Subject: Corner china cabinet for our dining range

We sell cherry dining furniture, and customers with small rooms keep asking for somewhere to show their china. We want a floor-standing corner china cabinet to match: glazed doors above, panelled doors below, an arched top, and a small leaded fan of old glass over the doors. We expect to sell 100 a year.

It may take up to 800 mm of each wall, over skirting boards up to 20 mm thick. Two people must get it through a 750 mm doorway and stand it up under a 2.4 m ceiling, so keep it under 70 kg. The rooms are heated in winter and humid in summer.

There should be three levels for china, each holding 8 kg, with dinner plates up to 300 mm standing on edge on two of them. Owners want to shift those two levels up or down by 50 mm. The cupboard below holds linen and serving dishes, 15 kg to a level. Doors should open at least 120 degrees in the corner, need no more than 20 N to pull open, and survive 25 kg hung on them.

The empty cabinet must stand by itself with all doors open. Once fixed to the walls it must hold against a 200 N forward pull at 1.6 m. Most walls have studs at 406 mm centres; some are masonry.

We want a soft, dimmable light that reaches all the china. It should work by hand from outside with no switch on show, and run from a 120 V outlet up to 1 m away. Keep mains voltage out of the cupboards.

A small cabinet shop will build it in batches of 10 to 25. Its router has three axes, it has no press for bending wood, and two people do the assembly. We need it at 2,000 dollars or less, ex works.

---

## What the corner, the doorway and the china ask for

The walls set the plan, and the doorway sets the depth. The heaviest duties are 25 kg hung on a door and a 200 N pull at 1.6 m. Cherry moves about 1.1% across the grain in a year, so wide boards need room. The price rules out hand-fitted doors and solid cherry where nobody sees it.

## Choosing the plan and the case

| Choice | Option | Result at the brief's limits |
|---|---|---|
| Plan | Flat face from wall to wall | Skirting takes 20 mm of the 800 and the crown's 48 mm overhang takes 68, so the case is (800 − 88) × 0.707 = 503 mm deep to the corner; edges are sharp 45 degree points and doors about 450 wide |
| | **Face with two short returns** | 540 mm deep from 659 mm of wall, or 727 with crown and skirting; doors 340 wide |
| Case | Separate base and top | Easier to carry, but needs another deck and a joint to align |
| | **One piece** | 567 mm deep over crown and cord clip, so it passes a 750 mm doorway; its diagonal, √(2057² + 567²) = 2,134 mm, clears the ceiling |
| Between the doors | No centre stile | One door must be bolted before the other can close on it |
| | **Centre stile, upper one removable** | Both doors close on wood, and shelves can still go in |

The face is 784 mm wide. Each return is 105 mm wide and turns back 45 degrees, so it meets its wall squarely. A spine cuts off the rear corner, gives both backs an edge to screw to, and leaves room behind it for the lamp cord.

Four plywood decks, from one outline but for the shelf's lipped front, set the angles. They sit 6 mm deep in the returns and spine. Two 6 mm plywood backs stop racking. Backs of 18 mm would add 0.027 m³, or 16 kg, and leave almost nothing of the mass allowance.

## Getting wide shelves through a narrow opening

Light must pass the upper levels, so those two are 6 mm tempered glass. Each shelf is 886 mm wide and the opening is 688. Tilted 45 degrees, a shelf needs about 631 mm. With the other shelf in place there is too little height to stand it on edge, so it has to come in across the middle, where the stile stands. Four pocket screws therefore hold the upper centre stile without glue.

With 8 kg of china a shelf carries about 115 N, itself included. If a 150 mm strip along the front took it all over 810 mm, the stress would be 115 × 810 / 8 / 900 = 13 MPa, or 23 MPa if the strip were thinned by the 1.5 mm plate groove. Tempered glass takes about 50. Five pin holes at 32 mm pitch give 64 mm of movement each way.

## Doors that hide their gaps

Flush doors need an even gap, planed by hand on every cabinet. A lipped door laps the frame by 7 mm and hides 3 mm of clearance, which suits batch work and the price.

Frames are 57 mm wide and 20 thick, with glued tenons 22 mm long. With 25 kg on the closing stile, each rail joint sees 122 N × 246 / 2 = 15 Nm. That is about 1.3 MPa in the glue of the lower doors, and about 1.9 in the upper ones, where the slot for the pane's rubber strip cuts into the joint. The grains cross there, and across its grain cherry bears only about 2.1 to 3.3 MPa in shear.

Knife hinges keep the knuckles almost out of sight. A 15 N magnetic catch needs 15 × 319 / 313 = 15.3 N at the knob.

The raised panels are 236 mm wide and move about 2.6 mm. They float on foam, 10 mm narrower than the span between groove bottoms.

## An arch without bending

With no press, the arched crown is cut from a thick glued blank. Its profile opens only to the front, so three axes reach all of it. The fan light lies in a rebate in the back of the head rail, and a plywood backer presses it home through foam. It is not lit; wood grain shows through it.

## Holding it to two walls

The shallow plan makes the cabinet easy to tip, so a slotted steel bracket ties it to each wall. A pull of 200 N at 1.6 m needs 320 / 1.909 = 168 N at the wall screws. Each wall stands at 45 degrees to the pull, so each bracket sees 119 N. Its upright is 50 × 3 mm: 119 × 60 / 75 = 95 MPa, against 235 at yield. Slots take up to 35 mm of skirting, and a row of pilot holes lets the bracket move along to a stud.

## Light without a visible switch

A 3 W, 12 V lamp sits in the top panel. The driver and dimmer sit above it, outside the cupboards, and the mains cord runs behind the backs. A touch pad is sunk 12 mm into the 19 mm right return from inside, and senses a hand through the remaining 7 mm.

## Materials and processes at 100 a year

| Pieces | Material | Process and what it asks |
|---|---|---|
| Stiles, returns | Cherry | Moulded with bevel and tongue or groove; returns then housed on the router |
| Spine | Cherry | Ripped with both bevels, housed, drilled in a jig |
| Rails, centre stiles, shelf lipping | Cherry | Planed boards; joint holes drilled in a jig |
| Head rail | Edge-glued cherry | Routed; the fan opening's corners rounded for the cutter |
| Arched crown, crown returns | Cherry | Mitred, then profiled on the router; no undercuts |
| Base, waist mouldings | Cherry | One moulded section each |
| Door frames | Cherry | Moulded strip; joints routed |
| Raised panels | Edge-glued cherry | Routed; each bevel is one plane, cut on an angle plate |
| Decks, backs, fan backer | Cherry-faced plywood | Routed from sheet |

Panes, glass shelves, fan light, hinges, knobs, catches, pins, glides, brackets and lighting are bought.

## Building order

1. Dowel and glue the rails, lower centre stile and outer stiles.
2. Glue on the returns, then the decks; screw on the spine.
3. Fix the mouldings and glides. Glue up the door frames, the lower ones round their loose panels.
4. Finish the wood, then fit the fan light and lamp.
5. Fit the glass shelves, then screw in the upper centre stile.
6. Glaze and hang the doors. Screw on the backs, cord clips and brackets.

## Check against the brief

| Target | Verdict |
|---|---|
| 800 mm of wall | Met: 707 over the crown, 727 with 20 mm skirting |
| Doorway and ceiling | Met: 567 deep, 2,134 on the diagonal |
| 70 kg | Met by estimate: 0.064 m³ of wood at 600 kg/m³, 12 kg of glass and 3 kg of fittings make about 53 kg; to be weighed |
| Seasons | Panels float. The returns, and the bottom and head rails where they meet the stiles, are glued across 105 to 112 mm and try to move 1.2 mm. Open: before release, either the glue is kept to part of each width so that the rest can slide, or sample joints must survive a dry and a humid spell |
| 8 kg a level; 15 kg below | Glass met by calculation; plywood too, at 147 × 810 / 8 / 8,100 = 1.8 MPa on a like strip, under a tenth of its strength; load test to follow on all levels |
| 300 mm plates | Met on both glass shelves in their middle holes, with 339 mm clear. Missed when either shelf moves up 64 mm, or the upper one down 64 mm, which leaves 275 above one of them: both pin rows must be lowered and spread, at the cost of height under them, or the buyer asked whether plates must fit at every setting |
| 50 mm adjustment | Met: 64 each way |
| Doors open 120 degrees | Met: at least 155, where the knob meets the wall |
| 20 N pull | 15.3 by calculation; to be tested |
| 25 kg on a door | Joints not yet shown: 1.9 MPa against 2.1 at the low end is a thin margin, so an upper door must be loaded, and its tenons lengthened if it fails; hinges estimated below 170 MPa at 300 N, to be tested |
| Stands empty, doors open | Estimated to tip at 6.5 degrees; to be tested |
| 200 N at 1.6 m | Brackets met by calculation; wall fixing to be tested |
| Studs, masonry | Met: screws reach 384 mm along the wall, and a 38 mm stud covers the rest of the 406; plugs supplied |
| Light and outlet | 12 V inside and three brightness steps: met; spread of light over the china to be tested. Outlet met on either side, with 1.3 m of free cord. Clipped on the right, the cord would end about 0.9 m short of an outlet on the left, 2.2 m away round the corner, so both backs and both rear edges of the shelf are drilled for the lower clip. It leaves the shop on the right and is moved over for an outlet on the left |
| 2,000 dollars | Not costed; served by plywood, lipped doors, shared sections and bought fittings. Materials, fittings and shop hours must be priced before release |

Weak spots:

- The cabinet must be screwed to the walls before use.
- The hinges have no stop, so a door flung open knocks its knob on the wall. This needs a stay or a soft stop, which isn't in the model yet.
- Changing a glass shelf means removing four screws.
- Two 616 mm backs just miss fitting side by side on a 1,220 mm sheet.

design.py (build123d, millimetres) builds the pieces and their assembly, and ends with product, the parts list, where each made piece names the folder of its shop programs. Its other words: bodies: what moves as one, the first standing still; joins: how the copies of a body hold; joints: a tree, each at 0 in the pose drawn; holds_by: the pair that keeps a setting, or hand, or load; stops: copies that meet at the end of a range; cables: drawn only; order: each copy with the way it comes from, and how far; show: about six seconds of the product at work; carries: the load of its use; yearly: how many are made in a year; spec: the ratings, loads, sizes and flows of such a product; turn: leaves its place by turning. Part 1 of 2:

FILE: design.py
"""Corner china cabinet in cherry: arched crown, fan light, two glazed and two panelled lipped doors."""
from math import cos, radians, sin, sqrt, tan

from build123d import *


# Case: the face lies in y = 0; each return turns 45 degrees toward its wall
HEIGHT, CASE_H = 2057, 1940
FACE, OPENING, CENTRE_W = 392, 344, 36  # half the face, half the width between the stiles, a centre stile
RETURN_W, MITRE = 105, 22.5
BOARD, PLY, BACK_T = 19, 18, 6  # solid stock, decks, backs
HOUSING, BACK_REBATE, FIT = 6, 13, 0.2
TONGUE, TONGUE_L = (7, 11), 5  # a tongue on the stile's mitre, from its point, locates the return
POCKET_D, POCKET_L, POCKET_SEAT, POCKET_LEAN = 9.5, 40, 17, 15  # the upper centre stile is pocket-screwed, and comes out for the glass shelves
SPINE_W, SPINE_HORN, BACK_W, LIPPING = 80, 20, 616, 10
BACK_SCREW_Z, BACK_SCREW_PITCH, BASE_SCREW_Z = 55, 220, 35
GLIDE_L, GLIDE_W, GLIDE_H = 40, 20, 3

# Doors: a section runs from the outer edge inward (x) and from the front backward (y)
UPPER, LOWER = (799, 1838), (108, 747)  # lower and upper edge
DOOR_W, DOOR_T, FRAME_W, STICKING, EDGE_R = 340, 20, 57, 10, 4
LIP, REBATE, OVERLAP, BUMPER = 9, 10, 7, 2  # a 3/8 in inset door in whole millimetres
TENON_T, TENON_L = 6, 22
FIELD, FIELD_STEP = 85, 2  # the panel's raised field, from the door's edge
PANEL_ROOM, PANEL_SWELL, PANEL_PLAY, SPACER_T = 5, 2, 0.5, 6  # room and swelling at each edge, play of the tongue, a spacer before it is squeezed
PANE_ROOM, PANE_RIM = 2, 3
KERF, KERF_DEPTH, RETAINER_W, RETAINER_PRESS = (13.5, 16), 5, 9, 0.8  # a rubber retainer sits in the kerf, and its lip presses on the pane
PANE_BEVEL, V_SIDE, V_END = 14, 40, 95  # bevel and V-grooves, from the sight line
KNOB_D, KNOB_IN, KNOB_Z = 30, 25, {UPPER: 1230, LOWER: 572}
HINGE_IN, PIVOT, SWING = 90, (2, 5), 181  # knife hinge; wide open, the door lies back on the stile's outer corner
BLADE_T, CHEEK_T, SLOT_W, SLOT_L, SLOT_SKIN = 4, 3, 12, 22, 2  # its blade, fork and slot in the door's edge
CATCH_DROP, BUMPER_IN = 40, 30

# Crown, fan light and mouldings; a corner's third number is its radius
ARCH_R, WING_R, WING_X, WING_TOP, SWEEP_R = 300, 215, 160, 2011, 50
CROWN_H, CROWN_T, COVE_R = 52, 48, 10
FASCIA, CROWN_BEAD, OGEE, CROWN_FOOT = (9, CROWN_T), (21, 42, 8), (35, 33, 12), (CROWN_H, 9)  # steps: down from the top, out from the case
BASE_H, BASE_T = 86, 22
BASE = [(0, GLIDE_H), (-BASE_T, GLIDE_H), (-BASE_T, 58, 3), (-18, 58), (-18, 61), (-6, 78, 15), (-6, BASE_H, 3), (0, BASE_H)]
WAIST_Z, WAIST_L, WAIST_T, WAIST_END_R = 765, 704, 16, 8
WAIST = [(0, 0), (-6, 0), (-6, 9, 5), (-WAIST_T, 9, 4), (-WAIST_T, 20, 5), (0, 20)]
FAN_Z, FAN_W, FAN_H, FAN_R = 1874, 456, 84, 195
LOBE_X, LOBE_H, LOBE_R, FAN_EDGE = 163, 45, 95, 3
FAN_CORNER = 4  # the opening's corners are rounded for the cutter
LEAD_W, LEAD_X, LEAD_LEAN = 5, 92, 40
FAN_LIP, FAN_REBATE, LEAD_T, LEAD_HEART, FAN_GLASS_T = 11, 8, 6, 1.5, 3
TAPE_T = 3  # foam behind the leads, which the backer squeezes to 2
BACKER_W, BACKER_H, BACKER_T, BACKER_Z = 520, 125, 6, 1852

# Inside
GLASS_Z, GLASS_T = (1141, 1486), 6
GLASS_Y, GLASS_ROOM, SHELF_Z = 25, 4, 420
PIN_D, PIN_DEPTH, PIN_FLAT, PIN_REACH, PIN_PITCH, PIN_HOLES, PIN_X = 5, 10, 3, 16, 32, 5, 20  # 32 mm system
LAMP_D, LAMP_Y, WIRE_D = 58, 190, 4
PAD_D, PAD_T, PAD_Z = 30, 12, 1310  # the touch pad is sunk in the right return from inside; a hand on the wood outside works it
DRIVER_L, DRIVER_Y, DIMMER_L, DIMMER_X = 90, 360, 50, 120
CORD_D, CORD_Y, CLIP_Z, CLIP_X = 5, 4, 1750, -250
BRACKET_W, BRACKET_T, BRACKET_H, BRACKET_IN = 50, 3, 60, 45  # its wall screw stands 60 above the top, its other screws 45 in from the back
SKIRTING, MOST_SKIRTING = 15, 35  # the gap to the wall as drawn, and the most that the brackets' slots take up
BRACKET_PITCH, BRACKET_ROW = 32, range(-4, 9)  # a row of pilots along each back lets its bracket meet a stud
DOWEL_D, DOWEL_L = 8, 32
SMALL, MEDIUM, LONG, LARGE = (3, 16), (3, 20), (3, 25), (4, 35)  # countersunk wood screws
STUB, POCKET, WALL = (4.2, 16), (4.2, 32), (4.8, 50)  # pan head screws


def tongue(x, way, room=0):
    """The corners of the tongue or groove on a mitre that starts at x and leans toward way."""
    s, c, tip = way * sin(radians(MITRE)), cos(radians(MITRE)), TONGUE_L + 2 * room
    return [(x + a * s + b * c, a * c - b * s) for a, b in ((TONGUE[0] - room, 0), (TONGUE[0] - room, tip), (TONGUE[1] + room, tip), (TONGUE[1] + room, 0))]


# Worked out
BEVEL, DIAGONAL = tan(radians(MITRE)), sqrt(0.5)
CORNER_Y = FACE + 2 * RETURN_W * DIAGONAL  # the corner of the room
INSIDE_Y = CORNER_Y - BACK_T / DIAGONAL  # where the backs' inner faces would meet
SPINE_Y = INSIDE_Y - SPINE_W / 2
FLAT_W = FRAME_W - STICKING
RETAINER_L = {"Long": UPPER[1] - UPPER[0] - 2 * FLAT_W, "Short": DOOR_W - 2 * (FLAT_W + RETAINER_W)}
POCKET_CONE = (POCKET_D / 2 - 0.95 * POCKET[0]) * tan(radians(31))  # the screw's head seats so far down the drill's cone
BOTTOM_RAIL, WAIST_RAIL, HEAD_Z = (GLIDE_H, LOWER[0] + OVERLAP), (LOWER[1] - OVERLAP, UPPER[0] + OVERLAP), UPPER[1] - OVERLAP
LEVELS = (BOTTOM_RAIL[1] - PLY, SHELF_Z, WAIST_RAIL[1] - PLY, HEAD_Z)  # undersides of bottom, shelf, deck and top
TOP_Z = HEAD_Z + PLY
DOOR_X, DOOR_Y = OPENING + OVERLAP, -LIP - BUMPER
DOOR_EDGE = [(REBATE, DOOR_T), (REBATE, LIP), (0, LIP), (0, 0, EDGE_R), (FLAT_W + 3, 0, 3), (FLAT_W + 3, 3.5), (FRAME_W, 3.5, 5), (FRAME_W, LIP), (FLAT_W, LIP)]
DOOR_SECTION = {UPPER: [*DOOR_EDGE, (FLAT_W, KERF[0]), (FLAT_W - KERF_DEPTH, KERF[0]), (FLAT_W - KERF_DEPTH, KERF[1]), (FLAT_W, KERF[1]), (FLAT_W, DOOR_T)],
                LOWER: [*DOOR_EDGE, (FLAT_W, LIP + TENON_T), (FRAME_W, LIP + TENON_T), (FRAME_W, DOOR_T)]}
STILE = [(0, 0), (FACE - OPENING, 0), *tongue(FACE - OPENING, -1), (FACE - OPENING - BOARD * BEVEL, BOARD), (0, BOARD)]
RETURN = [(0, 0), (RETURN_W, 0), (RETURN_W, BOARD - BACK_REBATE), (RETURN_W - BACK_T, BOARD - BACK_REBATE), (RETURN_W - BACK_T, BOARD), (BOARD * BEVEL, BOARD), *tongue(0, 1, FIT / 2)[::-1]]
SPINE = [(-SPINE_W / 2, 0), (SPINE_W / 2, 0), (SPINE_W / 2 - BOARD, BOARD), (BOARD - SPINE_W / 2, BOARD)]
DOORS = [(door, side) for door in (UPPER, LOWER) for side in (-1, 1)]
LEFT, RIGHT, FRONT, REAR, DOWN, UP = (-1, 0, 0), (1, 0, 0), (0, -1, 0), (0, 1, 0), (0, 0, -1), (0, 0, 1)


def span(ends):
    return ends[1] - ends[0]


def spot(x, y, z, out):
    """A fastener's place: its head at x, y, z, looking toward out."""
    return Plane((x, y, z), z_dir=out).location


def pair(places):
    """The mirror images on the left of places on the right, then the places themselves."""
    flip = lambda v: (-v.X, v.Y, v.Z)
    return [*(spot(*flip(p.position), flip(p.z_axis.direction)) for p in places), *places]


def each(homes, places):
    return [home * place for home in homes for place in places]


def at_return(side):
    return Location((side * FACE, 0, 0), (0, 0, side * 2 * MITRE))


def at_wall(side):
    """The middle of a back's outer face, y inward."""
    x = FACE + (RETURN_W - (BOARD - BACK_REBATE) - BACK_W / 2) * DIAGONAL
    return Location((side * x, CORNER_Y - x, 0), (0, 0, side * 135))


def at_door(door, side):
    return Pos(side * (DOOR_X - DOOR_W / 2), DOOR_Y, sum(door) / 2)


def at_edge(door, side, turn):
    """The middle of a door's left (0), upper (90), right (180) or lower (270) edge, x inward."""
    return at_door(door, side) * Rot(0, turn, 0) * Pos(-(span(door) if turn % 180 else DOOR_W) / 2, 0, 0)


def at_hinge_stile(door, side):
    return at_edge(door, side, 90 + 90 * side)


def at_knob_stile(door, side):
    return at_edge(door, side, 90 - 90 * side)


def hinges(door):
    return [Pos(0, 0, way * (span(door) / 2 - HINGE_IN)) for way in (-1, 1)]


def knob(door, side, drop=0):
    """The knob's height along its stile."""
    return Pos(0, 0, side * (KNOB_Z[door] - drop - sum(door) / 2))


def lugs(length):
    return [Pos(way * (length / 2 + 6), 0, 3) for way in (-1, 1)]


# Where the fittings and fasteners sit
HINGES = [at_hinge_stile(*d) * place for d in DOORS for place in hinges(d[0])]
CATCHES = [at_knob_stile(*d) * knob(*d, CATCH_DROP) for d in DOORS]
KNOBS = [at_knob_stile(*d) * knob(*d) for d in DOORS]
FRAME_LEAF = [spot(OVERLAP + 2, BOARD / 2 - DOOR_Y, z, RIGHT) for z in (-26, 26)]
DOOR_LEAF = [spot(22, DOOR_T + 2, z, REAR) for z in (-14, 14)]
CATCH_FLANGE = [spot(-2, BOARD - DOOR_Y + 3, z, REAR) for z in (-12, 12)]
STRIKE, KNOB_HOLE = spot(19, DOOR_T + 2, 0, REAR), spot(KNOB_IN, DOOR_T, 0, REAR)
END_DOWELS = [spot(OPENING, BOARD / 2, z, RIGHT) for low, high in (BOTTOM_RAIL, WAIST_RAIL, (HEAD_Z, CASE_H)) for z in (low + (high - low) / 4, high - (high - low) / 4)]
CENTRE_DOWELS = [spot(x, BOARD / 2, z, UP) for z in (BOTTOM_RAIL[1], WAIST_RAIL[0]) for x in (-8, 8)]
DECK_DOWELS = [spot(x, BOARD + 4, z + PLY / 2, REAR) for z in LEVELS if z != SHELF_Z for x in (-200, 200)]
POCKET_WAYS = [(0, sin(radians(POCKET_LEAN)), way * cos(radians(POCKET_LEAN))) for way in (1, -1)]
POCKETS = [spot(x, BOARD / 2, z, way) * Pos(0, 0, POCKET_SEAT) for z, way in zip((WAIST_RAIL[1], HEAD_Z), POCKET_WAYS) for x in (-8, 8)]
BASE_SCREWS = [spot(x, BOARD, BASE_SCREW_Z, REAR) for x in (-300, 0, 300)]
WING_SCREW = (WING_R - CROWN_H / 2) * DIAGONAL  # 45 degrees down the wing
CROWN_SCREWS = [spot(0, BOARD, HEIGHT - CROWN_H / 2, REAR), *pair([spot(WING_X + WING_SCREW, BOARD, WING_TOP - WING_R + WING_SCREW, REAR)])]
RETURN_SCREWS = [at_return(1) * spot(RETURN_W / 2, BOARD, z, REAR) for z in (BASE_SCREW_Z, CASE_H - CROWN_H / 2)]
SPINE_SCREWS = [spot(0, SPINE_Y + BOARD, z + PLY / 2, REAR) for z in LEVELS]
BACK_HOLES = [*(spot(x, 0, z + PLY / 2, FRONT) for z in LEVELS for x in (-160, 160)),
              *(spot(way * (BACK_W - BACK_REBATE) / 2, 0, z, FRONT) for z in range(BACK_SCREW_Z, HEAD_Z, BACK_SCREW_PITCH) for way in (-1, 1))]
BACK_SCREWS = each([at_wall(-1), at_wall(1)], BACK_HOLES)
BACKER_SCREWS = pair([spot(x, BOARD + BACKER_T, BACKER_Z + z, REAR) for x, z in ((BACKER_W / 2 - 10, 40), (BACKER_W / 4, BACKER_H - 25))])
PIN_SEATS = [at_return(1) * spot(RETURN_W / 2, BOARD, -PIN_FLAT, REAR), spot(PIN_X, SPINE_Y, -PIN_FLAT, FRONT)]
PIN_LEVELS = [Pos(0, 0, z + (k - PIN_HOLES // 2) * PIN_PITCH) for z in GLASS_Z for k in range(PIN_HOLES)]
AT_DRIVER, AT_DIMMER = Pos(0, DRIVER_Y, TOP_Z) * Rot(0, 0, 90), Pos(DIMMER_X, LAMP_Y, TOP_Z)
UNIT_SCREWS = each([AT_DRIVER], lugs(DRIVER_L)) + each([AT_DIMMER], lugs(DIMMER_L))
AT_PAD, AT_WIRE = at_return(1) * spot(RETURN_W / 2, BOARD, PAD_Z, REAR), at_return(1) * Pos(20, BOARD + WIRE_D / 2, 0)
BRACKET_PILOTS = [at_wall(side) * Pos(-side * k * BRACKET_PITCH, BRACKET_IN, TOP_Z + BRACKET_T) for side in (-1, 1) for k in BRACKET_ROW]
BRACKETS = [at_wall(side) * Pos(-side * 1.5 * BRACKET_PITCH, -SKIRTING, TOP_Z) for side in (-1, 1)]  # at a stud 16 in from the corner
BRACKET_HOLES = [Pos(way * BRACKET_PITCH / 2, SKIRTING + BRACKET_IN, BRACKET_T) for way in (-1, 1)]
WALL_HOLE = spot(0, BRACKET_T, BRACKET_H, REAR)
CLIPS, CLIP_HOLE = [Pos(0, SPINE_Y + BOARD, CLIP_Z), at_wall(1) * Pos(CLIP_X, 0, SHELF_Z + PLY / 2) * Rot(0, 0, 180)], [spot(11, 2, 0, REAR)]
CLIP_SCREWS, AT_PLUG = each(CLIPS, CLIP_HOLE), at_wall(1) * Pos(CLIP_X + 70, -15, 0)
LAMP_SCREWS = [spot(way * (LAMP_D / 2 + 9), LAMP_Y, HEAD_Z - 3, DOWN) for way in (-1, 1)]
GLIDES = [*(Pos(side * (FACE + OPENING) / 2, -1, 0) for side in (-1, 1)), *(at_return(side) * Pos(side * (RETURN_W - GLIDE_W), -1, 0) for side in (-1, 1)),
          Pos(0, SPINE_Y + BOARD / 2, 0) * Rot(0, 0, 90)]  # under both stiles, both returns and the spine
GLIDE_HOLES = [spot(0, way * GLIDE_L / 4, GLIDE_H - 2, DOWN) for way in (-1, 1)]
GLIDE_SCREWS = each(GLIDES, GLIDE_HOLES)
SETTING_BLOCKS = [Pos(0, 0, z) for z in (-60, 60)]
STILE_SPACERS, RAIL_SPACERS = ([Pos(0, 0, z) for z in row] for row in ((-200, 200), (-80, 80)))


def section(corners):
    with BuildSketch() as s:
        Polygon(*(c[:2] for c in corners), align=None)
        for x, y, *radius in corners:
            if radius:
                fillet(s.vertices().sort_by_distance((x, y, 0))[0], radius[0])
    return s.sketch


def block(x, y, z, mode=Mode.ADD):
    """A box between two sizes on each axis."""
    with Locations((sum(x) / 2, sum(y) / 2, sum(z) / 2)):
        Box(span(x), span(y), span(z), mode=mode)


def holes(places, d, depth, home=Pos()):
    with Locations(*each([home.inverse()], places)):
        Hole(d / 2, depth)


def pilots(places, screw, home=Pos()):
    holes(places, round(0.7 * screw[0], 1), screw[1] + 1, home)


def countersinks(places, screw, home=Pos()):
    with Locations(*each([home.inverse()], places)):
        CounterSinkHole(screw[0] / 2 + 0.1, screw[0], screw[1], 90)


def dowel_holes(places, home):
    holes(places, DOWEL_D, DOWEL_L / 2 + 1, home)


def mitre(x, turn):
    """Cuts off what lies beyond the upright plane through x that faces turn degrees from +x."""
    split(bisect_by=Plane((x, 0, 0), z_dir=(cos(radians(turn)), sin(radians(turn)), 0)), keep=Keep.BOTTOM)


def arch(drop=0, half=OPENING):
    """All that lies under the crown's top line, lowered by drop, down to the head rail's lower edge."""
    shoulder = CASE_H - HEAD_Z - drop
    with BuildSketch() as s:
        with Locations((0, HEIGHT - HEAD_Z - ARCH_R)):
            Circle(ARCH_R - drop)
        with Locations(*((way * WING_X, WING_TOP - HEAD_Z - WING_R) for way in (-1, 1))):
            Circle(WING_R - drop)
        Rectangle(2 * half, 2 * shoulder)
        fillet([v for v in s.vertices() if abs(v.Y - shoulder) < 0.01 and abs(v.X) < OPENING - 1], SWEEP_R + drop)
        Rectangle(2 * half, HEIGHT, align=(Align.CENTER, Align.MIN), mode=Mode.INTERSECT)
    return s.sketch


def arch_line(drop, half):
    return Wire(arch(drop, half).edges().filter_by(lambda e: e.bounding_box().min.Y > 0.1))


def fan(grow=0):
    """The three-lobed opening from the middle of its sill, larger by grow all round."""
    with BuildSketch() as s:
        with Locations((0, FAN_H - FAN_R)):
            Circle(FAN_R + grow)
        with Locations(*((way * LOBE_X, LOBE_H - LOBE_R) for way in (-1, 1))):
            Circle(LOBE_R + grow)
        with Locations((0, FAN_H)):
            Rectangle(FAN_W + 2 * grow, 2 * (FAN_H + grow), mode=Mode.INTERSECT)
        if grow < FAN_CORNER:
            fillet(s.vertices().filter_by_position(Axis.X, -LOBE_X, LOBE_X), FAN_CORNER - grow)
        fillet([v for v in s.vertices() if abs(v.X) > LOBE_X], FAN_CORNER + grow)
    return s.sketch


def plan(front, into, room=0):
    """The six-edged outline inside the case: it reaches into the returns and the spine, and leaves room at the backs."""
    side, wall, rear = FACE - (BOARD - into) / DIAGONAL, INSIDE_Y - room / DIAGONAL, SPINE_Y + into
    half = [(side + front, front), ((wall + side) / 2, (wall - side) / 2), (wall - rear, rear)]
    return section([*half, *((-x, y) for x, y in half[::-1])])


# Face frame, joined by glued dowels but for the upper centre stile

def make_right_stile():
    home = Pos(OPENING, 0, 0)
    with BuildPart() as p:
        extrude(Pos(0, 0, GLIDE_H) * section(STILE), CASE_H - GLIDE_H, UP)
        dowel_holes(END_DOWELS, home)
        pilots(each(HINGES, FRAME_LEAF), LONG, home)
        pilots(GLIDE_SCREWS, SMALL, home)
    return p.part


def make_left_stile():
    return mirror(make_right_stile(), Plane.YZ)


def make_head_rail():
    home, sill = Pos(0, 0, HEAD_Z), Plane.XZ * Pos(0, FAN_Z - HEAD_Z)
    with BuildPart() as p:
        extrude(Plane.XZ * arch(), BOARD, REAR)
        extrude(sill * fan(), BOARD, REAR, mode=Mode.SUBTRACT)
        fillet(p.faces().sort_by(Axis.Y)[0].inner_wires().edges(), FAN_EDGE)
        extrude(Pos(0, FAN_LIP, 0) * (sill * fan(FAN_REBATE)), BOARD, REAR, mode=Mode.SUBTRACT)
        dowel_holes(pair(END_DOWELS) + DECK_DOWELS, home)
        countersinks(CROWN_SCREWS, LARGE, home)
        pilots(BACKER_SCREWS, MEDIUM, home)
        pilots(POCKETS, POCKET, home)
    return p.part


def rail(heights, screws=()):
    home = Pos(0, 0, heights[0])
    with BuildPart() as p:
        block((-OPENING, OPENING), (0, BOARD), (0, span(heights)))
        dowel_holes(pair(END_DOWELS) + CENTRE_DOWELS + DECK_DOWELS, home)
        pilots(POCKETS, POCKET, home)
        if screws:
            countersinks(screws, LARGE, home)
    return p.part


def make_waist_rail():
    return rail(WAIST_RAIL)


def make_bottom_rail():
    return rail(BOTTOM_RAIL, BASE_SCREWS)


def centre_stile(door):
    home = Pos(0, 0, door[0] + OVERLAP)
    with BuildPart() as p:
        block((-CENTRE_W / 2, CENTRE_W / 2), (0, BOARD), (0, span(door) - 2 * OVERLAP))
        if door == UPPER:
            with Locations(*each([home.inverse()], POCKETS)), Locations((0, 0, POCKET_CONE)):
                CounterSinkHole(POCKET[0] / 2 + 0.1, POCKET_D / 2, POCKET_L, 118)
        else:
            dowel_holes(CENTRE_DOWELS, home)
        pilots(each(CATCHES, CATCH_FLANGE), SMALL, home)
    return p.part


def make_upper_centre_stile():
    return centre_stile(UPPER)


def make_lower_centre_stile():
    return centre_stile(LOWER)


# Carcase: plywood decks, housed in the returns and dowelled to the rails, closed by a spine and two backs

def case_return():
    with BuildPart() as p:
        extrude(Pos(0, 0, GLIDE_H) * section(RETURN), CASE_H - GLIDE_H, UP)
        for z in LEVELS:
            block((0, RETURN_W), (BOARD - HOUSING, BOARD), (z, z + PLY + FIT), Mode.SUBTRACT)
        holes(each(PIN_LEVELS, PIN_SEATS[:1]), PIN_D, PIN_DEPTH, at_return(1))
        countersinks(RETURN_SCREWS, LARGE, at_return(1))
        pilots(BACK_SCREWS, MEDIUM, at_return(1))
        pilots(GLIDE_SCREWS, SMALL, at_return(1))
    return p.part


def make_right_return():
    with BuildPart() as p:
        add(case_return())
        holes([AT_PAD], PAD_D, PAD_T, at_return(1))
    return p.part


def make_left_return():
    return mirror(case_return(), Plane.YZ)

def make_spine():
    home = Pos(0, SPINE_Y, 0)
    with BuildPart() as p:
        extrude(Pos(0, 0, GLIDE_H) * section(SPINE), TOP_Z + SPINE_HORN - GLIDE_H, UP)
        for z in LEVELS:
            block((-SPINE_W, SPINE_W), (0, HOUSING), (z, z + PLY + FIT), Mode.SUBTRACT)
        holes(each(PIN_LEVELS, pair(PIN_SEATS[1:])), PIN_D, PIN_DEPTH, home)
        pilots(GLIDE_SCREWS + CLIP_SCREWS, SMALL, home)
        countersinks(SPINE_SCREWS, LARGE, home)
        pilots(BACK_SCREWS, MEDIUM, home)
    return p.part

def make_back():
    with BuildPart() as p:
        block((-BACK_W / 2, BACK_W / 2), (0, BACK_T), (GLIDE_H, TOP_Z))
        countersinks(BACK_HOLES, MEDIUM)
        for side in (-1, 1):  # one back serves both walls, and the lower cord clip fits on either
            pilots(pair(CLIP_SCREWS), SMALL, at_wall(side))
    return p.part


def floor(front, level):
    home = Pos(0, 0, level)
    with BuildPart() as p:
        extrude(plan(front, HOUSING), PLY, UP)
        dowel_holes(DECK_DOWELS, home)
        pilots(SPINE_SCREWS, LARGE, home)
        pilots(BACK_SCREWS, MEDIUM, home)
        pilots(pair(CLIP_SCREWS), SMALL, home)
    return p.part


def make_deck():
    return floor(BOARD, LEVELS[0])


def make_shelf():
    return floor(BOARD + LIPPING, SHELF_Z)


def make_shelf_lipping():
    half = FACE - BOARD * BEVEL - 1
    with BuildPart() as p:
        block((-half, half), (0, LIPPING), (0, PLY))
    return p.part


def make_top():
    home = Pos(0, 0, HEAD_Z)
    with BuildPart() as p:
        add(make_deck())
        holes([Pos(0, LAMP_Y, 0)], LAMP_D, PLY)
        holes([AT_WIRE], WIRE_D, PLY)
        pilots(UNIT_SCREWS + LAMP_SCREWS, SMALL, home)
        pilots(BRACKET_PILOTS, STUB, home)
    return p.part


def make_fan_backer():
    with BuildPart() as p:
        block((-BACKER_W / 2, BACKER_W / 2), (0, BACKER_T), (0, BACKER_H))
        countersinks(BACKER_SCREWS, MEDIUM, Pos(0, BOARD, BACKER_Z))
    return p.part


# Mouldings

def crown_moulding(band, line):
    """Four steps, two rounded and one coved. band(u) is the moulding's face down to u under its top, line(u) that face's lower edge."""
    with BuildPart() as p:
        for drop, reach, *_ in (FASCIA, CROWN_BEAD, OGEE, CROWN_FOOT):
            extrude(Plane.XZ * band(drop), reach, FRONT)
        for drop, reach, radius in (CROWN_BEAD, OGEE, (OGEE[0], CROWN_FOOT[1], COVE_R)):
            corner = Plane.XZ.offset(reach) * line(drop)
            fillet(p.edges().filter_by(lambda e: corner.distance_to(e @ 0.5) < 0.01), radius)
    return p.part


def make_crown():
    half = FACE + CROWN_T
    with BuildPart() as p:
        add(crown_moulding(lambda u: arch(0, half) - arch(u, half), lambda u: arch_line(u, half)))
        mitre(FACE, MITRE)
        mitre(-FACE, 180 - MITRE)
        pilots(CROWN_SCREWS, LARGE, Pos(0, 0, HEAD_Z))
    return p.part


def make_right_crown_return():
    with BuildPart() as p:
        add(crown_moulding(lambda u: Pos(0, -u / 2) * Face.make_rect(2 * RETURN_W, u), lambda u: Edge.make_line((-RETURN_W, -u), (RETURN_W, -u))))
        mitre(0, 180 - MITRE)
        pilots(RETURN_SCREWS, LARGE, at_return(1) * Pos(0, 0, CASE_H))
    return p.part


def make_left_crown_return():
    return mirror(make_right_crown_return(), Plane.YZ)


def make_base():
    with BuildPart() as p:
        extrude(Plane.YZ * section(BASE), FACE + BASE_T, both=True)
        mitre(FACE, MITRE)
        mitre(-FACE, 180 - MITRE)
        pilots(BASE_SCREWS, LARGE)
        pilots(GLIDE_SCREWS, SMALL)
    return p.part


def make_right_base_return():
    with BuildPart() as p:
        extrude(Plane.YZ * section(BASE), RETURN_W, both=True)
        mitre(0, 180 - MITRE)
        pilots(RETURN_SCREWS, LARGE, at_return(1))
        pilots(GLIDE_SCREWS, SMALL, at_return(1))
    return p.part


def make_left_base_return():
    return mirror(make_right_base_return(), Plane.YZ)


def make_waist_moulding():
    with BuildPart() as p:
        extrude(Plane.YZ * section(WAIST), WAIST_L / 2, both=True)
        with BuildSketch():
            RectangleRounded(WAIST_L, 2 * WAIST_T, WAIST_END_R)
        extrude(amount=WAIST[-1][1], mode=Mode.INTERSECT)
    return p.part


# Doors

def door_stile(door):
    """Both ends are lipped and rounded like the outer edge, and notched and mortised for a rail."""
    end = span(door) / 2
    with BuildPart() as p:
        extrude(section(DOOR_SECTION[door]), end, UP)
        with BuildSketch(Plane.YZ):
            add(section([(0, -1), (DOOR_T, -1), (DOOR_T, end - REBATE), (LIP, end - REBATE), (LIP, end), (0, end, EDGE_R)]))
        extrude(amount=FRAME_W, mode=Mode.INTERSECT)
        with BuildSketch(Plane.XZ):
            Polygon((FRAME_W, end - FRAME_W), (FRAME_W, end), (FLAT_W, end), (FLAT_W, end - FLAT_W), align=None)
        extrude(amount=-DOOR_T, mode=Mode.SUBTRACT)
        with BuildSketch(Plane.YZ.offset(FLAT_W)), Locations((LIP + TENON_T / 2, end)):
            SlotCenterToCenter(2 * FLAT_W, TENON_T, rotation=90)
        extrude(amount=-TENON_L - 1, mode=Mode.SUBTRACT)
        mirror(about=Plane.XY)
    return p.part


def hinge_stile(door):
    with BuildPart() as p:
        add(door_stile(door))
        with BuildSketch(Plane.XZ.offset(-SLOT_SKIN)), Locations(*((0, h.position.Z) for h in hinges(door))):
            SlotOverall(2 * SLOT_L, SLOT_W)
        extrude(amount=-DOOR_T, mode=Mode.SUBTRACT)
        pilots(each(hinges(door), DOOR_LEAF), SMALL)
    return p.part


def knob_stile(door, side):
    with BuildPart() as p:
        add(door_stile(door))
        holes([knob(door, side) * KNOB_HOLE], 4.5, DOOR_T)
        pilots([knob(door, side, CATCH_DROP) * STRIKE], SMALL)
    return p.part


def door_rail(door):
    shoulder = DOOR_W / 2 - FLAT_W
    with BuildPart() as p:
        extrude(section(DOOR_SECTION[door]), shoulder, both=True)
        with BuildSketch(Plane.XZ):
            Polygon((FLAT_W, shoulder), (FRAME_W, shoulder - STICKING), (FRAME_W, shoulder), align=None)
            mirror(about=Plane.XZ)
        extrude(amount=-DOOR_T, mode=Mode.SUBTRACT)
        with BuildSketch():
            add(section(DOOR_SECTION[door]))
            with Locations(((REBATE + FLAT_W) / 2, LIP + TENON_T / 2)):
                Rectangle(FLAT_W - REBATE, TENON_T - FIT, mode=Mode.INTERSECT)
        extrude(amount=shoulder + TENON_L, both=True)
    return p.part


def make_upper_hinge_stile():
    return hinge_stile(UPPER)


def make_lower_hinge_stile():
    return hinge_stile(LOWER)


def make_upper_left_knob_stile():
    return knob_stile(UPPER, -1)


def make_upper_right_knob_stile():
    return knob_stile(UPPER, 1)


def make_lower_left_knob_stile():
    return knob_stile(LOWER, -1)


def make_lower_right_knob_stile():
    return knob_stile(LOWER, 1)


def make_upper_door_rail():
    return door_rail(UPPER)


def make_lower_door_rail():
    return door_rail(LOWER)


def inset(door, by, y):
    """The door's outline, smaller by so much all round, y behind its front."""
    return Face.make_rect(DOOR_W - 2 * by, span(door) - 2 * by, Plane.XZ.offset(-y))


def make_raised_panel():
    tongue, bevel = inset(LOWER, FLAT_W + PANEL_ROOM, LIP + PANEL_PLAY), inset(LOWER, FRAME_W + PANEL_SWELL, LIP + PANEL_PLAY)
    with BuildPart() as p:
        extrude(tongue, TENON_T - PANEL_PLAY, REAR)
        loft([bevel, inset(LOWER, FIELD, FIELD_STEP)])
        extrude(inset(LOWER, FIELD, FIELD_STEP), FIELD_STEP, FRONT)
    return p.part


# Bought glass, with polished edges

def make_pane():
    with BuildPart() as p:
        extrude(inset(UPPER, FLAT_W + PANE_ROOM, LIP), PANE_RIM, REAR)
        loft([inset(UPPER, FRAME_W, LIP), inset(UPPER, FRAME_W + PANE_BEVEL, LIP - 1)])
        for turn in (0, 90, 180, 270):
            size, length, margin = (span(UPPER), DOOR_W, V_END) if turn % 180 else (DOOR_W, span(UPPER), V_SIDE)
            groove = Rot(0, turn, 0) * Pos(size / 2 - FRAME_W - margin, LIP - 1, 0) * section([(-2, 0), (2, 0), (0, 0.8)])
            extrude(groove, length / 2, both=True, mode=Mode.SUBTRACT)
    return p.part


def make_glass_shelf():
    with BuildPart() as p:
        extrude(plan(GLASS_Y, -GLASS_ROOM, GLASS_ROOM), GLASS_T, UP)
        with Locations(*(at_wall(side) * Pos(0, 55, GLASS_T + 2) for side in (-1, 1))):
            Cylinder(3.5, 440, rotation=(0, 90, 0), mode=Mode.SUBTRACT)  # plate groove
    return p.part


def lights(width, rim):
    """The fan's four fields, between leads of this width and inside a lead of that rim."""
    with BuildSketch() as s:
        add(fan(FAN_REBATE - 1 - rim))
        with Locations(Pos(0, 0), Pos(LEAD_X, 0) * Rot(0, 0, -LEAD_LEAN), Pos(-LEAD_X, 0) * Rot(0, 0, LEAD_LEAN)):
            Rectangle(width, 3 * FAN_H, mode=Mode.SUBTRACT)
    return Plane.XZ * s.sketch


def make_fan_leads():
    """Soldered H cames; the four segments of glass are cemented in their channels."""
    with BuildPart() as p:
        extrude(Plane.XZ * fan(FAN_REBATE - 1), LEAD_T / 2, both=True)
        extrude(lights(LEAD_W, FAN_REBATE - 2), LEAD_T / 2, both=True, mode=Mode.SUBTRACT)
        extrude(lights(LEAD_HEART, LEAD_HEART), FAN_GLASS_T / 2 + FIT, both=True, mode=Mode.SUBTRACT)
    return p.part


def make_fan_glass(field=2):
    with BuildPart() as p:
        extrude(lights(LEAD_HEART, LEAD_HEART).faces().sort_by(Axis.X)[field], FAN_GLASS_T / 2, both=True)
    return p.part


def make_fan_end_glass():
    return make_fan_glass(3)



def turned(corners):
    with BuildPart() as p:
        revolve(Plane.XZ * section(corners))
    return p.part


def make_knob():
    r = KNOB_D / 2
    return turned([(2, 0), (8, 0), (8, 2), (5, 4, 2), (5, 12, 3), (r, 16, 2.5), (r, 22, 3), (9, 24), (9, 25), (4, 27, 8), (0, 27), (0, 13), (2, 13)])


def make_hinge_frame_leaf():
    """A plate on the stile's edge, with a blade that carries the pivot out into the door's lip."""
    with BuildPart() as p:
        with BuildSketch():
            add(section([(2, 2.5), (11, 2.5), (15, 6.5), (15, 13), (9, 19), (OVERLAP, 19), (OVERLAP, 10), (4.5, 7.5), (2, 7.5)]))
            with Locations(PIVOT):
                Circle(2.5)
                Circle(1.25, mode=Mode.SUBTRACT)
        extrude(amount=BLADE_T / 2, both=True)
        block((OVERLAP, OVERLAP + 2), (1 - DOOR_Y, BOARD - 1 - DOOR_Y), (-32, 32))
        countersinks(FRAME_LEAF, LONG)
    return p.part


def make_hinge_door_leaf():
    """A plate on the door's back, with a fork and pin round the blade."""
    with BuildPart() as p:
        with BuildSketch(*(Plane.XY.offset(way * (BLADE_T + FIT + CHEEK_T) / 2) for way in (-1, 1))):
            add(section([(2, 2.5), (11, 2.5), (18, 9.5), (18, DOOR_T), (REBATE, DOOR_T), (REBATE, 11), (2, 7.5)]))
            with Locations(PIVOT):
                Circle(2.5)
        extrude(amount=CHEEK_T / 2, both=True)
        with Locations(Pos(*PIVOT, 0)):
            Cylinder(1.2, BLADE_T + FIT + 2 * CHEEK_T)
        block((REBATE, 30), (DOOR_T, DOOR_T + 2), (-20, 20))
        countersinks(DOOR_LEAF, SMALL)
    return p.part


def make_catch():
    back = BOARD - DOOR_Y
    with BuildPart() as p:
        block((-9, 27), (back, back + 3), (-20, 20))
        block((OVERLAP + 1, 27), (DOOR_T + 2, back), (-20, 20))
        countersinks(CATCH_FLANGE, SMALL)
    return p.part


def make_strike():
    return turned([(1.6, -2), (7, -2), (7, 0), (3, 0), (1.6, -1.4)])


def make_bumper():
    return turned([(0, 0), (0, -BUMPER), (2.5, -BUMPER), (3, 0)])


def make_spacer():
    with BuildPart() as p:
        block((FLAT_W + PANEL_ROOM - SPACER_T, FLAT_W + PANEL_ROOM), (LIP + PANEL_PLAY, LIP + TENON_T - PANEL_PLAY), (-12, 12))
    return p.part


def retainer(length):
    """Its barbed rib is pushed into the kerf; barbs and lip are drawn as they stand free."""
    lip, (front, rear), tip, barb = LIP + PANE_RIM - RETAINER_PRESS, KERF, 0.5 - KERF_DEPTH, 0.4
    rib = [(0, rear), (-2, rear), (-2, rear + barb), (tip, rear - barb), (tip, front + barb), (-2, front - barb), (-2, front)]
    with BuildPart() as p:
        with BuildSketch(), Locations((FLAT_W, 0)):
            add(section([(3, front), (6, lip), (RETAINER_W, lip), (RETAINER_W, lip + 2), (2, rear + 2), (0, rear + 2), *rib]))
        extrude(amount=length / 2, both=True)
    return p.part


def make_long_retainer():
    return retainer(RETAINER_L["Long"])


def make_short_retainer():
    return retainer(RETAINER_L["Short"])


def make_setting_block():
    with BuildPart() as p:
        block((FLAT_W, FLAT_W + PANE_ROOM), (LIP, LIP + 4), (-12, 12))
    return p.part


def make_fan_tape():
    with BuildPart() as p:
        extrude(Plane.XZ * (fan(FAN_REBATE - 1) - fan(1)), TAPE_T, REAR)
    return p.part


def make_shelf_pin():
    """A pin in a cushioned head. Nothing stands above the head's flat (+x), so the glass seats wherever it is set down."""
    with BuildPart() as p:
        with BuildSketch():
            RectangleRounded(2 * PIN_FLAT, 8, 1.5)
        extrude(amount=PIN_REACH)
        Cylinder((PIN_D - FIT) / 2, PIN_DEPTH - 1, align=(Align.CENTER, Align.CENTER, Align.MAX))
    return p.part


def make_glide():
    with BuildPart() as p:
        with BuildSketch():
            RectangleRounded(GLIDE_W, GLIDE_L, 4)
        extrude(amount=GLIDE_H)
        countersinks(GLIDE_HOLES, SMALL)
    return p.part


def make_lamp():
    with BuildPart() as p:
        add(turned([(0, -3), (LAMP_D / 2 + 15, -3, 2), (LAMP_D / 2 + 15, 0), (LAMP_D / 2 - 0.5, 0), (LAMP_D / 2 - 0.5, PLY), (0, PLY)]))
        countersinks(LAMP_SCREWS, SMALL, Pos(0, LAMP_Y, HEAD_Z))
    return p.part


def unit(length, width, height):
    """A closed plastic case with a screw lug at each end."""
    with BuildPart() as p:
        block((-length / 2, length / 2), (-width / 2, width / 2), (0, height))
        fillet(p.edges().filter_by(Axis.Z), 3)
        block((-length / 2 - 12, length / 2 + 12), (-6, 6), (0, 3))
        countersinks(lugs(length), SMALL)
    return p.part


def make_driver():
    return unit(DRIVER_L, 40, 22)


def make_dimmer():
    return unit(DIMMER_L, 34, 18)


def make_touch_pad():
    return turned([(0, -PAD_T), ((PAD_D - FIT) / 2, -PAD_T), ((PAD_D - FIT) / 2, 0), (0, 0)])


def make_plug():
    with BuildPart() as p:
        block((0, 28), (-11, 11), (0, 14))
        for y in (-6.35, 6.35):  # NEMA 1-15P blades
            block((28, 44), (y - 0.75, y + 0.75), (3.85, 10.15))
    return p.part


def make_cord_clip():
    with BuildPart() as p:
        with BuildSketch():
            add(section([(0, 0), (16, 0), (16, 2), (0, 2)]))
            with Locations((0, CORD_Y)):
                Circle(CORD_Y)
                Circle(CORD_D / 2, mode=Mode.SUBTRACT)
        extrude(amount=5, both=True)
        countersinks(CLIP_HOLE, SMALL)
    return p.part


def make_wall_bracket():
    """The slots in its foot take up the gap to the wall; the one in its upright finds the middle of the stud."""
    t, foot, high = BRACKET_T, BRACKET_IN + MOST_SKIRTING + 10, BRACKET_H + 15
    with BuildPart() as p:
        extrude(Plane.YZ * section([(0, 0, 2 * t), (foot, 0), (foot, t), (t, t, t), (t, high), (0, high)]), BRACKET_W / 2, both=True)
        with BuildSketch(), Locations(*((hole.position.X, BRACKET_IN + MOST_SKIRTING / 2) for hole in BRACKET_HOLES)):
            SlotCenterToCenter(MOST_SKIRTING, 4.5, rotation=90)
        extrude(amount=t, mode=Mode.SUBTRACT)
        with BuildSketch(Plane.XZ), Locations((0, BRACKET_H)):
            SlotCenterToCenter(BRACKET_PITCH, 5.2)
        extrude(amount=-t, mode=Mode.SUBTRACT)
    return p.part


def make_wall_plug():
    bore = round(0.7 * WALL[0], 1) / 2
    return turned([(bore, 0), (5, 0), (5, -1), (4, -1), (4, -36), (3, -40), (bore, -40)])


def make_dowel():
    r, end = DOWEL_D / 2 - 0.025, DOWEL_L / 2
    return turned([(0, -end), (r - 1, -end), (r, 1 - end), (r, end - 1), (r - 1, end), (0, end)])


def make_wood_screw(d, length):
    return turned([(0, 0), (0, -length), (d / 20, -length), (d / 2, 1.2 * d - length), (d / 2, -d / 2), (d, 0)])


def make_pan_screw(d, length):
    return turned([(0, -length), (d / 10, -length), (d / 2, 0.8 * d - length), (d / 2, 0), (0.95 * d, 0), (0.95 * d, 0.83 * d, 0.4 * d), (0, 0.83 * d)])


def make_knob_screw():
    return turned([(0, -30), (2, -30), (2, 0), (4, 0), (4, 3.1, 1.7), (0, 3.1)])

if __name__ == "__main__":
    small, medium, long, large = (make_wood_screw(*size) for size in (SMALL, MEDIUM, LONG, LARGE))
    stub, pocket_screw, wall_screw = (make_pan_screw(*size) for size in (STUB, POCKET, WALL))
    long_retainer, short_retainer, setting_block, fan_glass, fan_end_glass = make_long_retainer(), make_short_retainer(), make_setting_block(), make_fan_glass(), make_fan_end_glass()
    deck, back, pane, panel, glass_shelf = make_deck(), make_back(), make_pane(), make_raised_panel(), make_glass_shelf()
    upper_stile, lower_stile, upper_rail, lower_rail = make_upper_hinge_stile(), make_lower_hinge_stile(), make_upper_door_rail(), make_lower_door_rail()
    spacer, dowel, pin, glide, at_fan = make_spacer(), make_dowel(), make_shelf_pin(), make_glide(), Pos(0, FAN_LIP + LEAD_T / 2, FAN_Z)
    frame_leaf, door_leaf, catch, strike, bumper, clip = make_hinge_frame_leaf(), make_hinge_door_leaf(), make_catch(), make_strike(), make_bumper(), make_cord_clip()
    pull, knob_screw, bracket, sides, turns = make_knob(), make_knob_screw(), make_wall_bracket(), (-1, 1), (0, 90, 180, 270)
    assembly = Compound(children=[
        Pos(-OPENING, 0, 0) * make_left_stile(),  # Left stile-1

        Pos(OPENING, 0, 0) * make_right_stile(),  # Right stile-1
        Pos(0, 0, HEAD_Z) * make_head_rail(),  # Head rail-1
        Pos(0, 0, WAIST_RAIL[0]) * make_waist_rail(),  # Waist rail-1
        Pos(0, 0, BOTTOM_RAIL[0]) * make_bottom_rail(),  # Bottom rail-1
        Pos(0, 0, WAIST_RAIL[1]) * make_upper_centre_stile(),  # Upper centre stile-1
        Pos(0, 0, BOTTOM_RAIL[1]) * make_lower_centre_stile(),  # Lower centre stile-1
        *[place * dowel for place in CENTRE_DOWELS + pair(END_DOWELS) + DECK_DOWELS],  # Dowel
        *[place * pocket_screw for place in POCKETS],  # Pocket screw
        at_return(-1) * make_left_return(),  # Left return-1
        at_return(1) * make_right_return(),  # Right return-1
        *[Pos(0, 0, z) * deck for z in LEVELS[::2]],  # Deck
        Pos(0, 0, SHELF_Z) * make_shelf(),  # Shelf-1
        Pos(0, BOARD, SHELF_Z) * make_shelf_lipping(),  # Shelf lipping-1
        Pos(0, 0, HEAD_Z) * make_top(),  # Top-1
        Pos(0, SPINE_Y, 0) * make_spine(),  # Spine-1
        *[place * large for place in SPINE_SCREWS],  # Spine screw
        *[at_wall(side) * back for side in sides],  # Back
        *[place * medium for place in BACK_SCREWS],  # Back screw
        Pos(0, 0, HEAD_Z) * make_crown(),  # Crown-1
        at_return(-1) * Pos(0, 0, CASE_H) * make_left_crown_return(),  # Left crown return-1
        at_return(1) * Pos(0, 0, CASE_H) * make_right_crown_return(),  # Right crown return-1
        Pos(0, 0, 0) * make_base(),  # Base-1
        at_return(-1) * make_left_base_return(),  # Left base return-1
        at_return(1) * make_right_base_return(),  # Right base return-1
        *[place * large for place in BASE_SCREWS + CROWN_SCREWS + pair(RETURN_SCREWS)],  # Moulding screw
        Pos(0, 0, WAIST_Z) * make_waist_moulding(),  # Waist moulding-1
        *[place * glide for place in GLIDES],  # Glide
        *[place * small for place in GLIDE_SCREWS],  # Glide screw
        at_fan * make_fan_leads(),  # Fan leads-1
        *[at_fan * Rot(0, 0, turn) * fan_glass for turn in (180, 0)],  # Fan glass
        *[at_fan * Rot(0, 0, turn) * fan_end_glass for turn in (180, 0)],  # Fan end glass
        Pos(0, FAN_LIP + LEAD_T, FAN_Z) * make_fan_tape(),  # Fan tape-1
        Pos(0, BOARD, BACKER_Z) * make_fan_backer(),  # Fan backer-1
        *[place * medium for place in BACKER_SCREWS],  # Backer screw
        *[at_hinge_stile(UPPER, side) * upper_stile for side in sides],  # Upper hinge stile
        *[at_hinge_stile(LOWER, side) * lower_stile for side in sides],  # Lower hinge stile
        at_knob_stile(UPPER, -1) * make_upper_left_knob_stile(),  # Upper left knob stile-1
        at_knob_stile(UPPER, 1) * make_upper_right_knob_stile(),  # Upper right knob stile-1
        at_knob_stile(LOWER, -1) * make_lower_left_knob_stile(),  # Lower left knob stile-1
        at_knob_stile(LOWER, 1) * make_lower_right_knob_stile(),  # Lower right knob stile-1
        *[at_edge(UPPER, side, turn) * upper_rail for side in sides for turn in (90, 270)],  # Upper door rail
        *[at_edge(LOWER, side, turn) * lower_rail for side in sides for turn in (90, 270)],  # Lower door rail
        *[at_door(UPPER, side) * pane for side in sides],  # Pane
        *[at_edge(UPPER, side, 270) * place * setting_block for side in sides for place in SETTING_BLOCKS],  # Setting block
        *[at_edge(UPPER, side, turn) * long_retainer for side in sides for turn in (0, 180)],  # Long retainer
        *[at_edge(UPPER, side, turn) * short_retainer for side in sides for turn in (90, 270)],  # Short retainer
        *[at_door(LOWER, side) * panel for side in sides],  # Raised panel
        *[at_edge(LOWER, side, turn) * place * spacer for side in sides for turn in turns for place in (RAIL_SPACERS if turn % 180 else STILE_SPACERS)],  # Panel spacer
        *[place * spot(KNOB_IN, 0, 0, FRONT) * pull for place in KNOBS],  # Knob
        *[place * KNOB_HOLE * knob_screw for place in KNOBS],  # Knob screw
        *[at_knob_stile(*d) * spot(OVERLAP / 2, LIP, way * (span(d[0]) / 2 - BUMPER_IN), FRONT) * bumper for d in DOORS for way in sides],  # Bumper
        *[place * frame_leaf for place in HINGES],  # Hinge frame leaf
        *[place * door_leaf for place in HINGES],  # Hinge door leaf
        *[place * long for place in each(HINGES, FRAME_LEAF)],  # Frame leaf screw
        *[place * small for place in each(HINGES, DOOR_LEAF)],  # Door leaf screw
        *[place * catch for place in CATCHES],  # Catch
        *[place * small for place in each(CATCHES, CATCH_FLANGE)],  # Catch screw
        *[place * STRIKE * strike for place in CATCHES],  # Strike
        *[place * STRIKE * small for place in CATCHES],  # Strike screw
        *[Pos(0, 0, z) * Plane(seat.position, UP, seat.z_axis.direction).location * pin for z in GLASS_Z for seat in pair(PIN_SEATS)],  # Shelf pin
        *[Pos(0, 0, z) * glass_shelf for z in GLASS_Z],  # Glass shelf
        Pos(0, LAMP_Y, HEAD_Z) * make_lamp(),  # LED lamp-1
        *[place * small for place in LAMP_SCREWS],  # Lamp screw
        AT_DRIVER * make_driver(),  # LED driver-1
        AT_DIMMER * make_dimmer(),  # Touch dimmer-1
        AT_PAD * make_touch_pad(),  # Touch pad-1
        *[place * small for place in UNIT_SCREWS],  # Unit screw
        *[place * clip for place in CLIPS],  # Cord clip
        *[place * small for place in CLIP_SCREWS],  # Clip screw
        AT_PLUG * make_plug(),  # Plug-1
        *[place * bracket for place in BRACKETS],  # Wall bracket
        *[place * stub for place in each(BRACKETS, BRACKET_HOLES)],  # Bracket screw
        *[place * WALL_HOLE * wall_screw for place in BRACKETS],  # Wall screw
        *[place * WALL_HOLE * Pos(0, 0, -BRACKET_T) * make_wall_plug() for place in BRACKETS],  # Wall plug
    ])


def copies(name, count, group=0):
    """The names of the group-th run of count copies."""
    return [f"{name}-{group * count + k + 1}" for k in range(count)]


def put(names, way=None, travel=60):
    return {"put": [names] if isinstance(names, str) else names, **({"from": list(way), "travel": travel} if way else {})}


def glued(name, *others):
    return [[name, other, "glue"] for other in others]


def door_build(k):
    """One door: its name, its copies, its joins, and the steps that build it."""
    (door, side), n = DOORS[k], k % 2
    level, hand = "Upper" if door == UPPER else "Lower", "left" if side < 0 else "right"
    first, last, rails, across = f"{level} hinge stile-{n + 1}", f"{level} {hand} knob stile-1", copies(f"{level} door rail", 2, n), (-side, 0, 0)
    joins = [*glued(first, *rails), *glued(last, *rails), *glued(last, *copies("Bumper", 2, k))]
    if door == LOWER:
        panel, spacers = f"Raised panel-{n + 1}", copies("Panel spacer", 8, n)
        steps = [put(panel), *(put(spacers[2 * i:2 * i + 2], way, 20) for i, way in enumerate((LEFT, UP, RIGHT, DOWN)))]
        steps += [put(rails[0], UP), put(rails[1], DOWN), put(first, (side, 0, 0)), put(last, across)]
        joins += glued(panel, *spacers)
    else:
        blocks, strips = copies("Setting block", 2, n), copies("Long retainer", 2, n) + copies("Short retainer", 2, n)
        steps = [put(first), put(rails, across), put(last, across), put(blocks, REAR), put(f"Pane-{n + 1}", REAR)]
        steps += [{"put": [strip], "path": [[8 * v for v in way], [0, 60, 0]]} for strip, way in zip(strips, (RIGHT, LEFT, DOWN, UP))]
        joins += glued(rails[1], *blocks) + [[strip, frame, "snap"] for strip, frame in zip(strips, [first, last][::-side] + rails)]
    steps += [put(f"Knob-{k + 1}", FRONT), put(f"Knob screw-{k + 1}", REAR), put(f"Strike-{k + 1}", REAR), put(f"Strike screw-{k + 1}", REAR), put(copies("Bumper", 2, k), REAR)]
    names = [first, *(name for step in steps for name in step["put"] if name != first)]
    return f"{level.lower()} {hand} door", names + copies("Hinge door leaf", 2, k) + copies("Door leaf screw", 4, k), joins, steps


def waypoint(home, x, y, z, way):
    """A place and direction on a cable, given from home."""
    return tuple(round(v, 1) for v in (home * Pos(x, y, z)).position), tuple(round(v, 3) for v in (home * spot(x, y, z, way)).z_axis.direction)


def cable(d, *points):
    return {"d": d, "finish": "black plastic", "through": [["case", list(at), list(way)] for at, way in points]}


BUILT = [door_build(k) for k in range(len(DOORS))]
RAILS, FLOORS = ["Bottom rail-1", "Waist rail-1", "Head rail-1"], ["Deck-1", "Shelf-1", "Deck-2", "Top-1"]
HANDS = (("Left", -1), ("Right", 1))
DOWELLED = [*((name, "Lower centre stile-1") for name in RAILS[:2]), *((name, f"{hand} stile-1") for hand, _ in HANDS for name in RAILS), *zip(RAILS, ["Deck-1", "Deck-2", "Top-1"])]
DOWELS = copies("Dowel", 2 * len(DOWELLED))
SOLID = ["Left stile", "Right stile", "Head rail", "Waist rail", "Bottom rail", "Upper centre stile", "Lower centre stile", "Left return", "Right return", "Spine", "Shelf lipping",
         "Crown", "Left crown return", "Right crown return", "Base", "Left base return", "Right base return", "Waist moulding",
         "Upper hinge stile", "Lower hinge stile", "Upper left knob stile", "Upper right knob stile", "Lower left knob stile", "Lower right knob stile",
         "Upper door rail", "Lower door rail", "Raised panel"]
VENEERED = ["Deck", "Shelf", "Top", "Back", "Fan backer"]
SCREWS = {"Spine": LARGE, "Moulding": LARGE, "Back": MEDIUM, "Backer": MEDIUM, "Frame leaf": LONG, **dict.fromkeys(["Door leaf", "Catch", "Strike", "Glide", "Lamp", "Unit", "Clip"], SMALL)}
PAN_SCREWS = {"Pocket": POCKET, "Bracket": STUB, "Wall": WALL}
HINGE = {"bought": "knife hinge for 3/8 in inset door", "material": "steel", "finish": "blackened steel"}
FAN_LIGHT = "leaded fan light, four segments of antique glass in H cames, 470 x 98 x 6"
FAN_PARTS = ["Fan leads-1", *copies("Fan glass", 2), *copies("Fan end glass", 2)]

product = {
    "name": "Corner china cabinet",
    "yearly": 100,
    "pieces": {
        # head rail, crown and raised panels are cut from edge-glued blanks, and the plywood is faced with cherry
        **{name: {"folder": name.lower().replace(" ", "_"), "material": "cherry" if name in SOLID else "plywood", "finish": "#7c3c14 cherry"} for name in SOLID + VENEERED},
        **{f"{name} screw": {"bought": f"WOOD {d}x{length}"} for name, (d, length) in SCREWS.items()},
        **{f"{name} screw": {"bought": f"TAPPING {d}x{length}"} for name, (d, length) in PAN_SCREWS.items()},
        "Knob screw": {"bought": "ISO7045 M4x30"},
        "Knob": {"bought": "cabinet knob 30 mm, M4", "material": "zinc", "finish": "blackened steel", "threads": [{"male": False, "d": 4, "pitch": 0.7, "from": [0, 0, 0], "to": [0, 0, 13]}]},
        "Dowel": {"bought": "fluted dowel 8 x 32", "material": "beech", "finish": "beech"},
        "Glide": {"bought": f"screw-on floor glide {GLIDE_L} x {GLIDE_W}", "material": "PA6", "finish": "dark brown plastic"},
        "Bumper": {"bought": f"FOOT 6x{BUMPER}"},
        "Panel spacer": {"bought": f"self-adhesive foam panel spacer 24 x 5 x {SPACER_T}", "material": "foam", "finish": "black rubber"},
        "Hinge frame leaf": HINGE,
        "Hinge door leaf": HINGE,
        "Catch": {"bought": "magnetic catch 15 N with floating pole plates", "material": "ABS", "finish": "brown plastic"},
        "Strike": {"bought": "steel strike for magnetic catch, 14 mm", "material": "steel", "finish": "zinc steel"},
        "Pane": {"bought": "bevelled V-grooved tempered glass pane 242 x 941 x 4", "material": "glass", "finish": "clear"},
        "Setting block": {"bought": f"self-adhesive glazing block 24 x 4 x {PANE_ROOM}", "material": "rubber EPDM", "finish": "black rubber"},
        **{f"{size} retainer": {"bought": f"barbed rubber glass retainer for a 2.5 mm kerf, {length} long", "material": "rubber EPDM", "finish": "brown plastic"} for size, length in RETAINER_L.items()},
        "Glass shelf": {"bought": "tempered glass shelf 6 mm with plate grooves", "material": "glass", "finish": "clear"},
        "Shelf pin": {"bought": "shelf support 5 mm for glass, with cushioned flat head", "material": "steel", "finish": "brass"},
        "Fan leads": {"bought": FAN_LIGHT, "material": "lead", "finish": "#8c8570 paint"},
        **dict.fromkeys(["Fan glass", "Fan end glass"], {"bought": FAN_LIGHT, "material": "glass", "finish": "clear"}),
        "Fan tape": {"bought": f"double-sided foam glazing tape 6 x {TAPE_T}", "material": "foam", "finish": "black rubber"},
        "LED lamp": {"bought": "recessed LED puck lamp 12 V 3 W, 2700 K, for a 58 mm hole", "material": "aluminium", "finish": "brass", "grams": 45},
        "LED driver": {"bought": "class 2 LED driver 120 V AC to 12 V DC 6 W, double insulated, fused, with moulded-in 3 m cord", "material": "PC", "finish": "black plastic", "grams": 80},
        "Touch dimmer": {"bought": "three-step touch dimmer switch 12 V 2 A", "material": "ABS", "finish": "black plastic", "grams": 25},
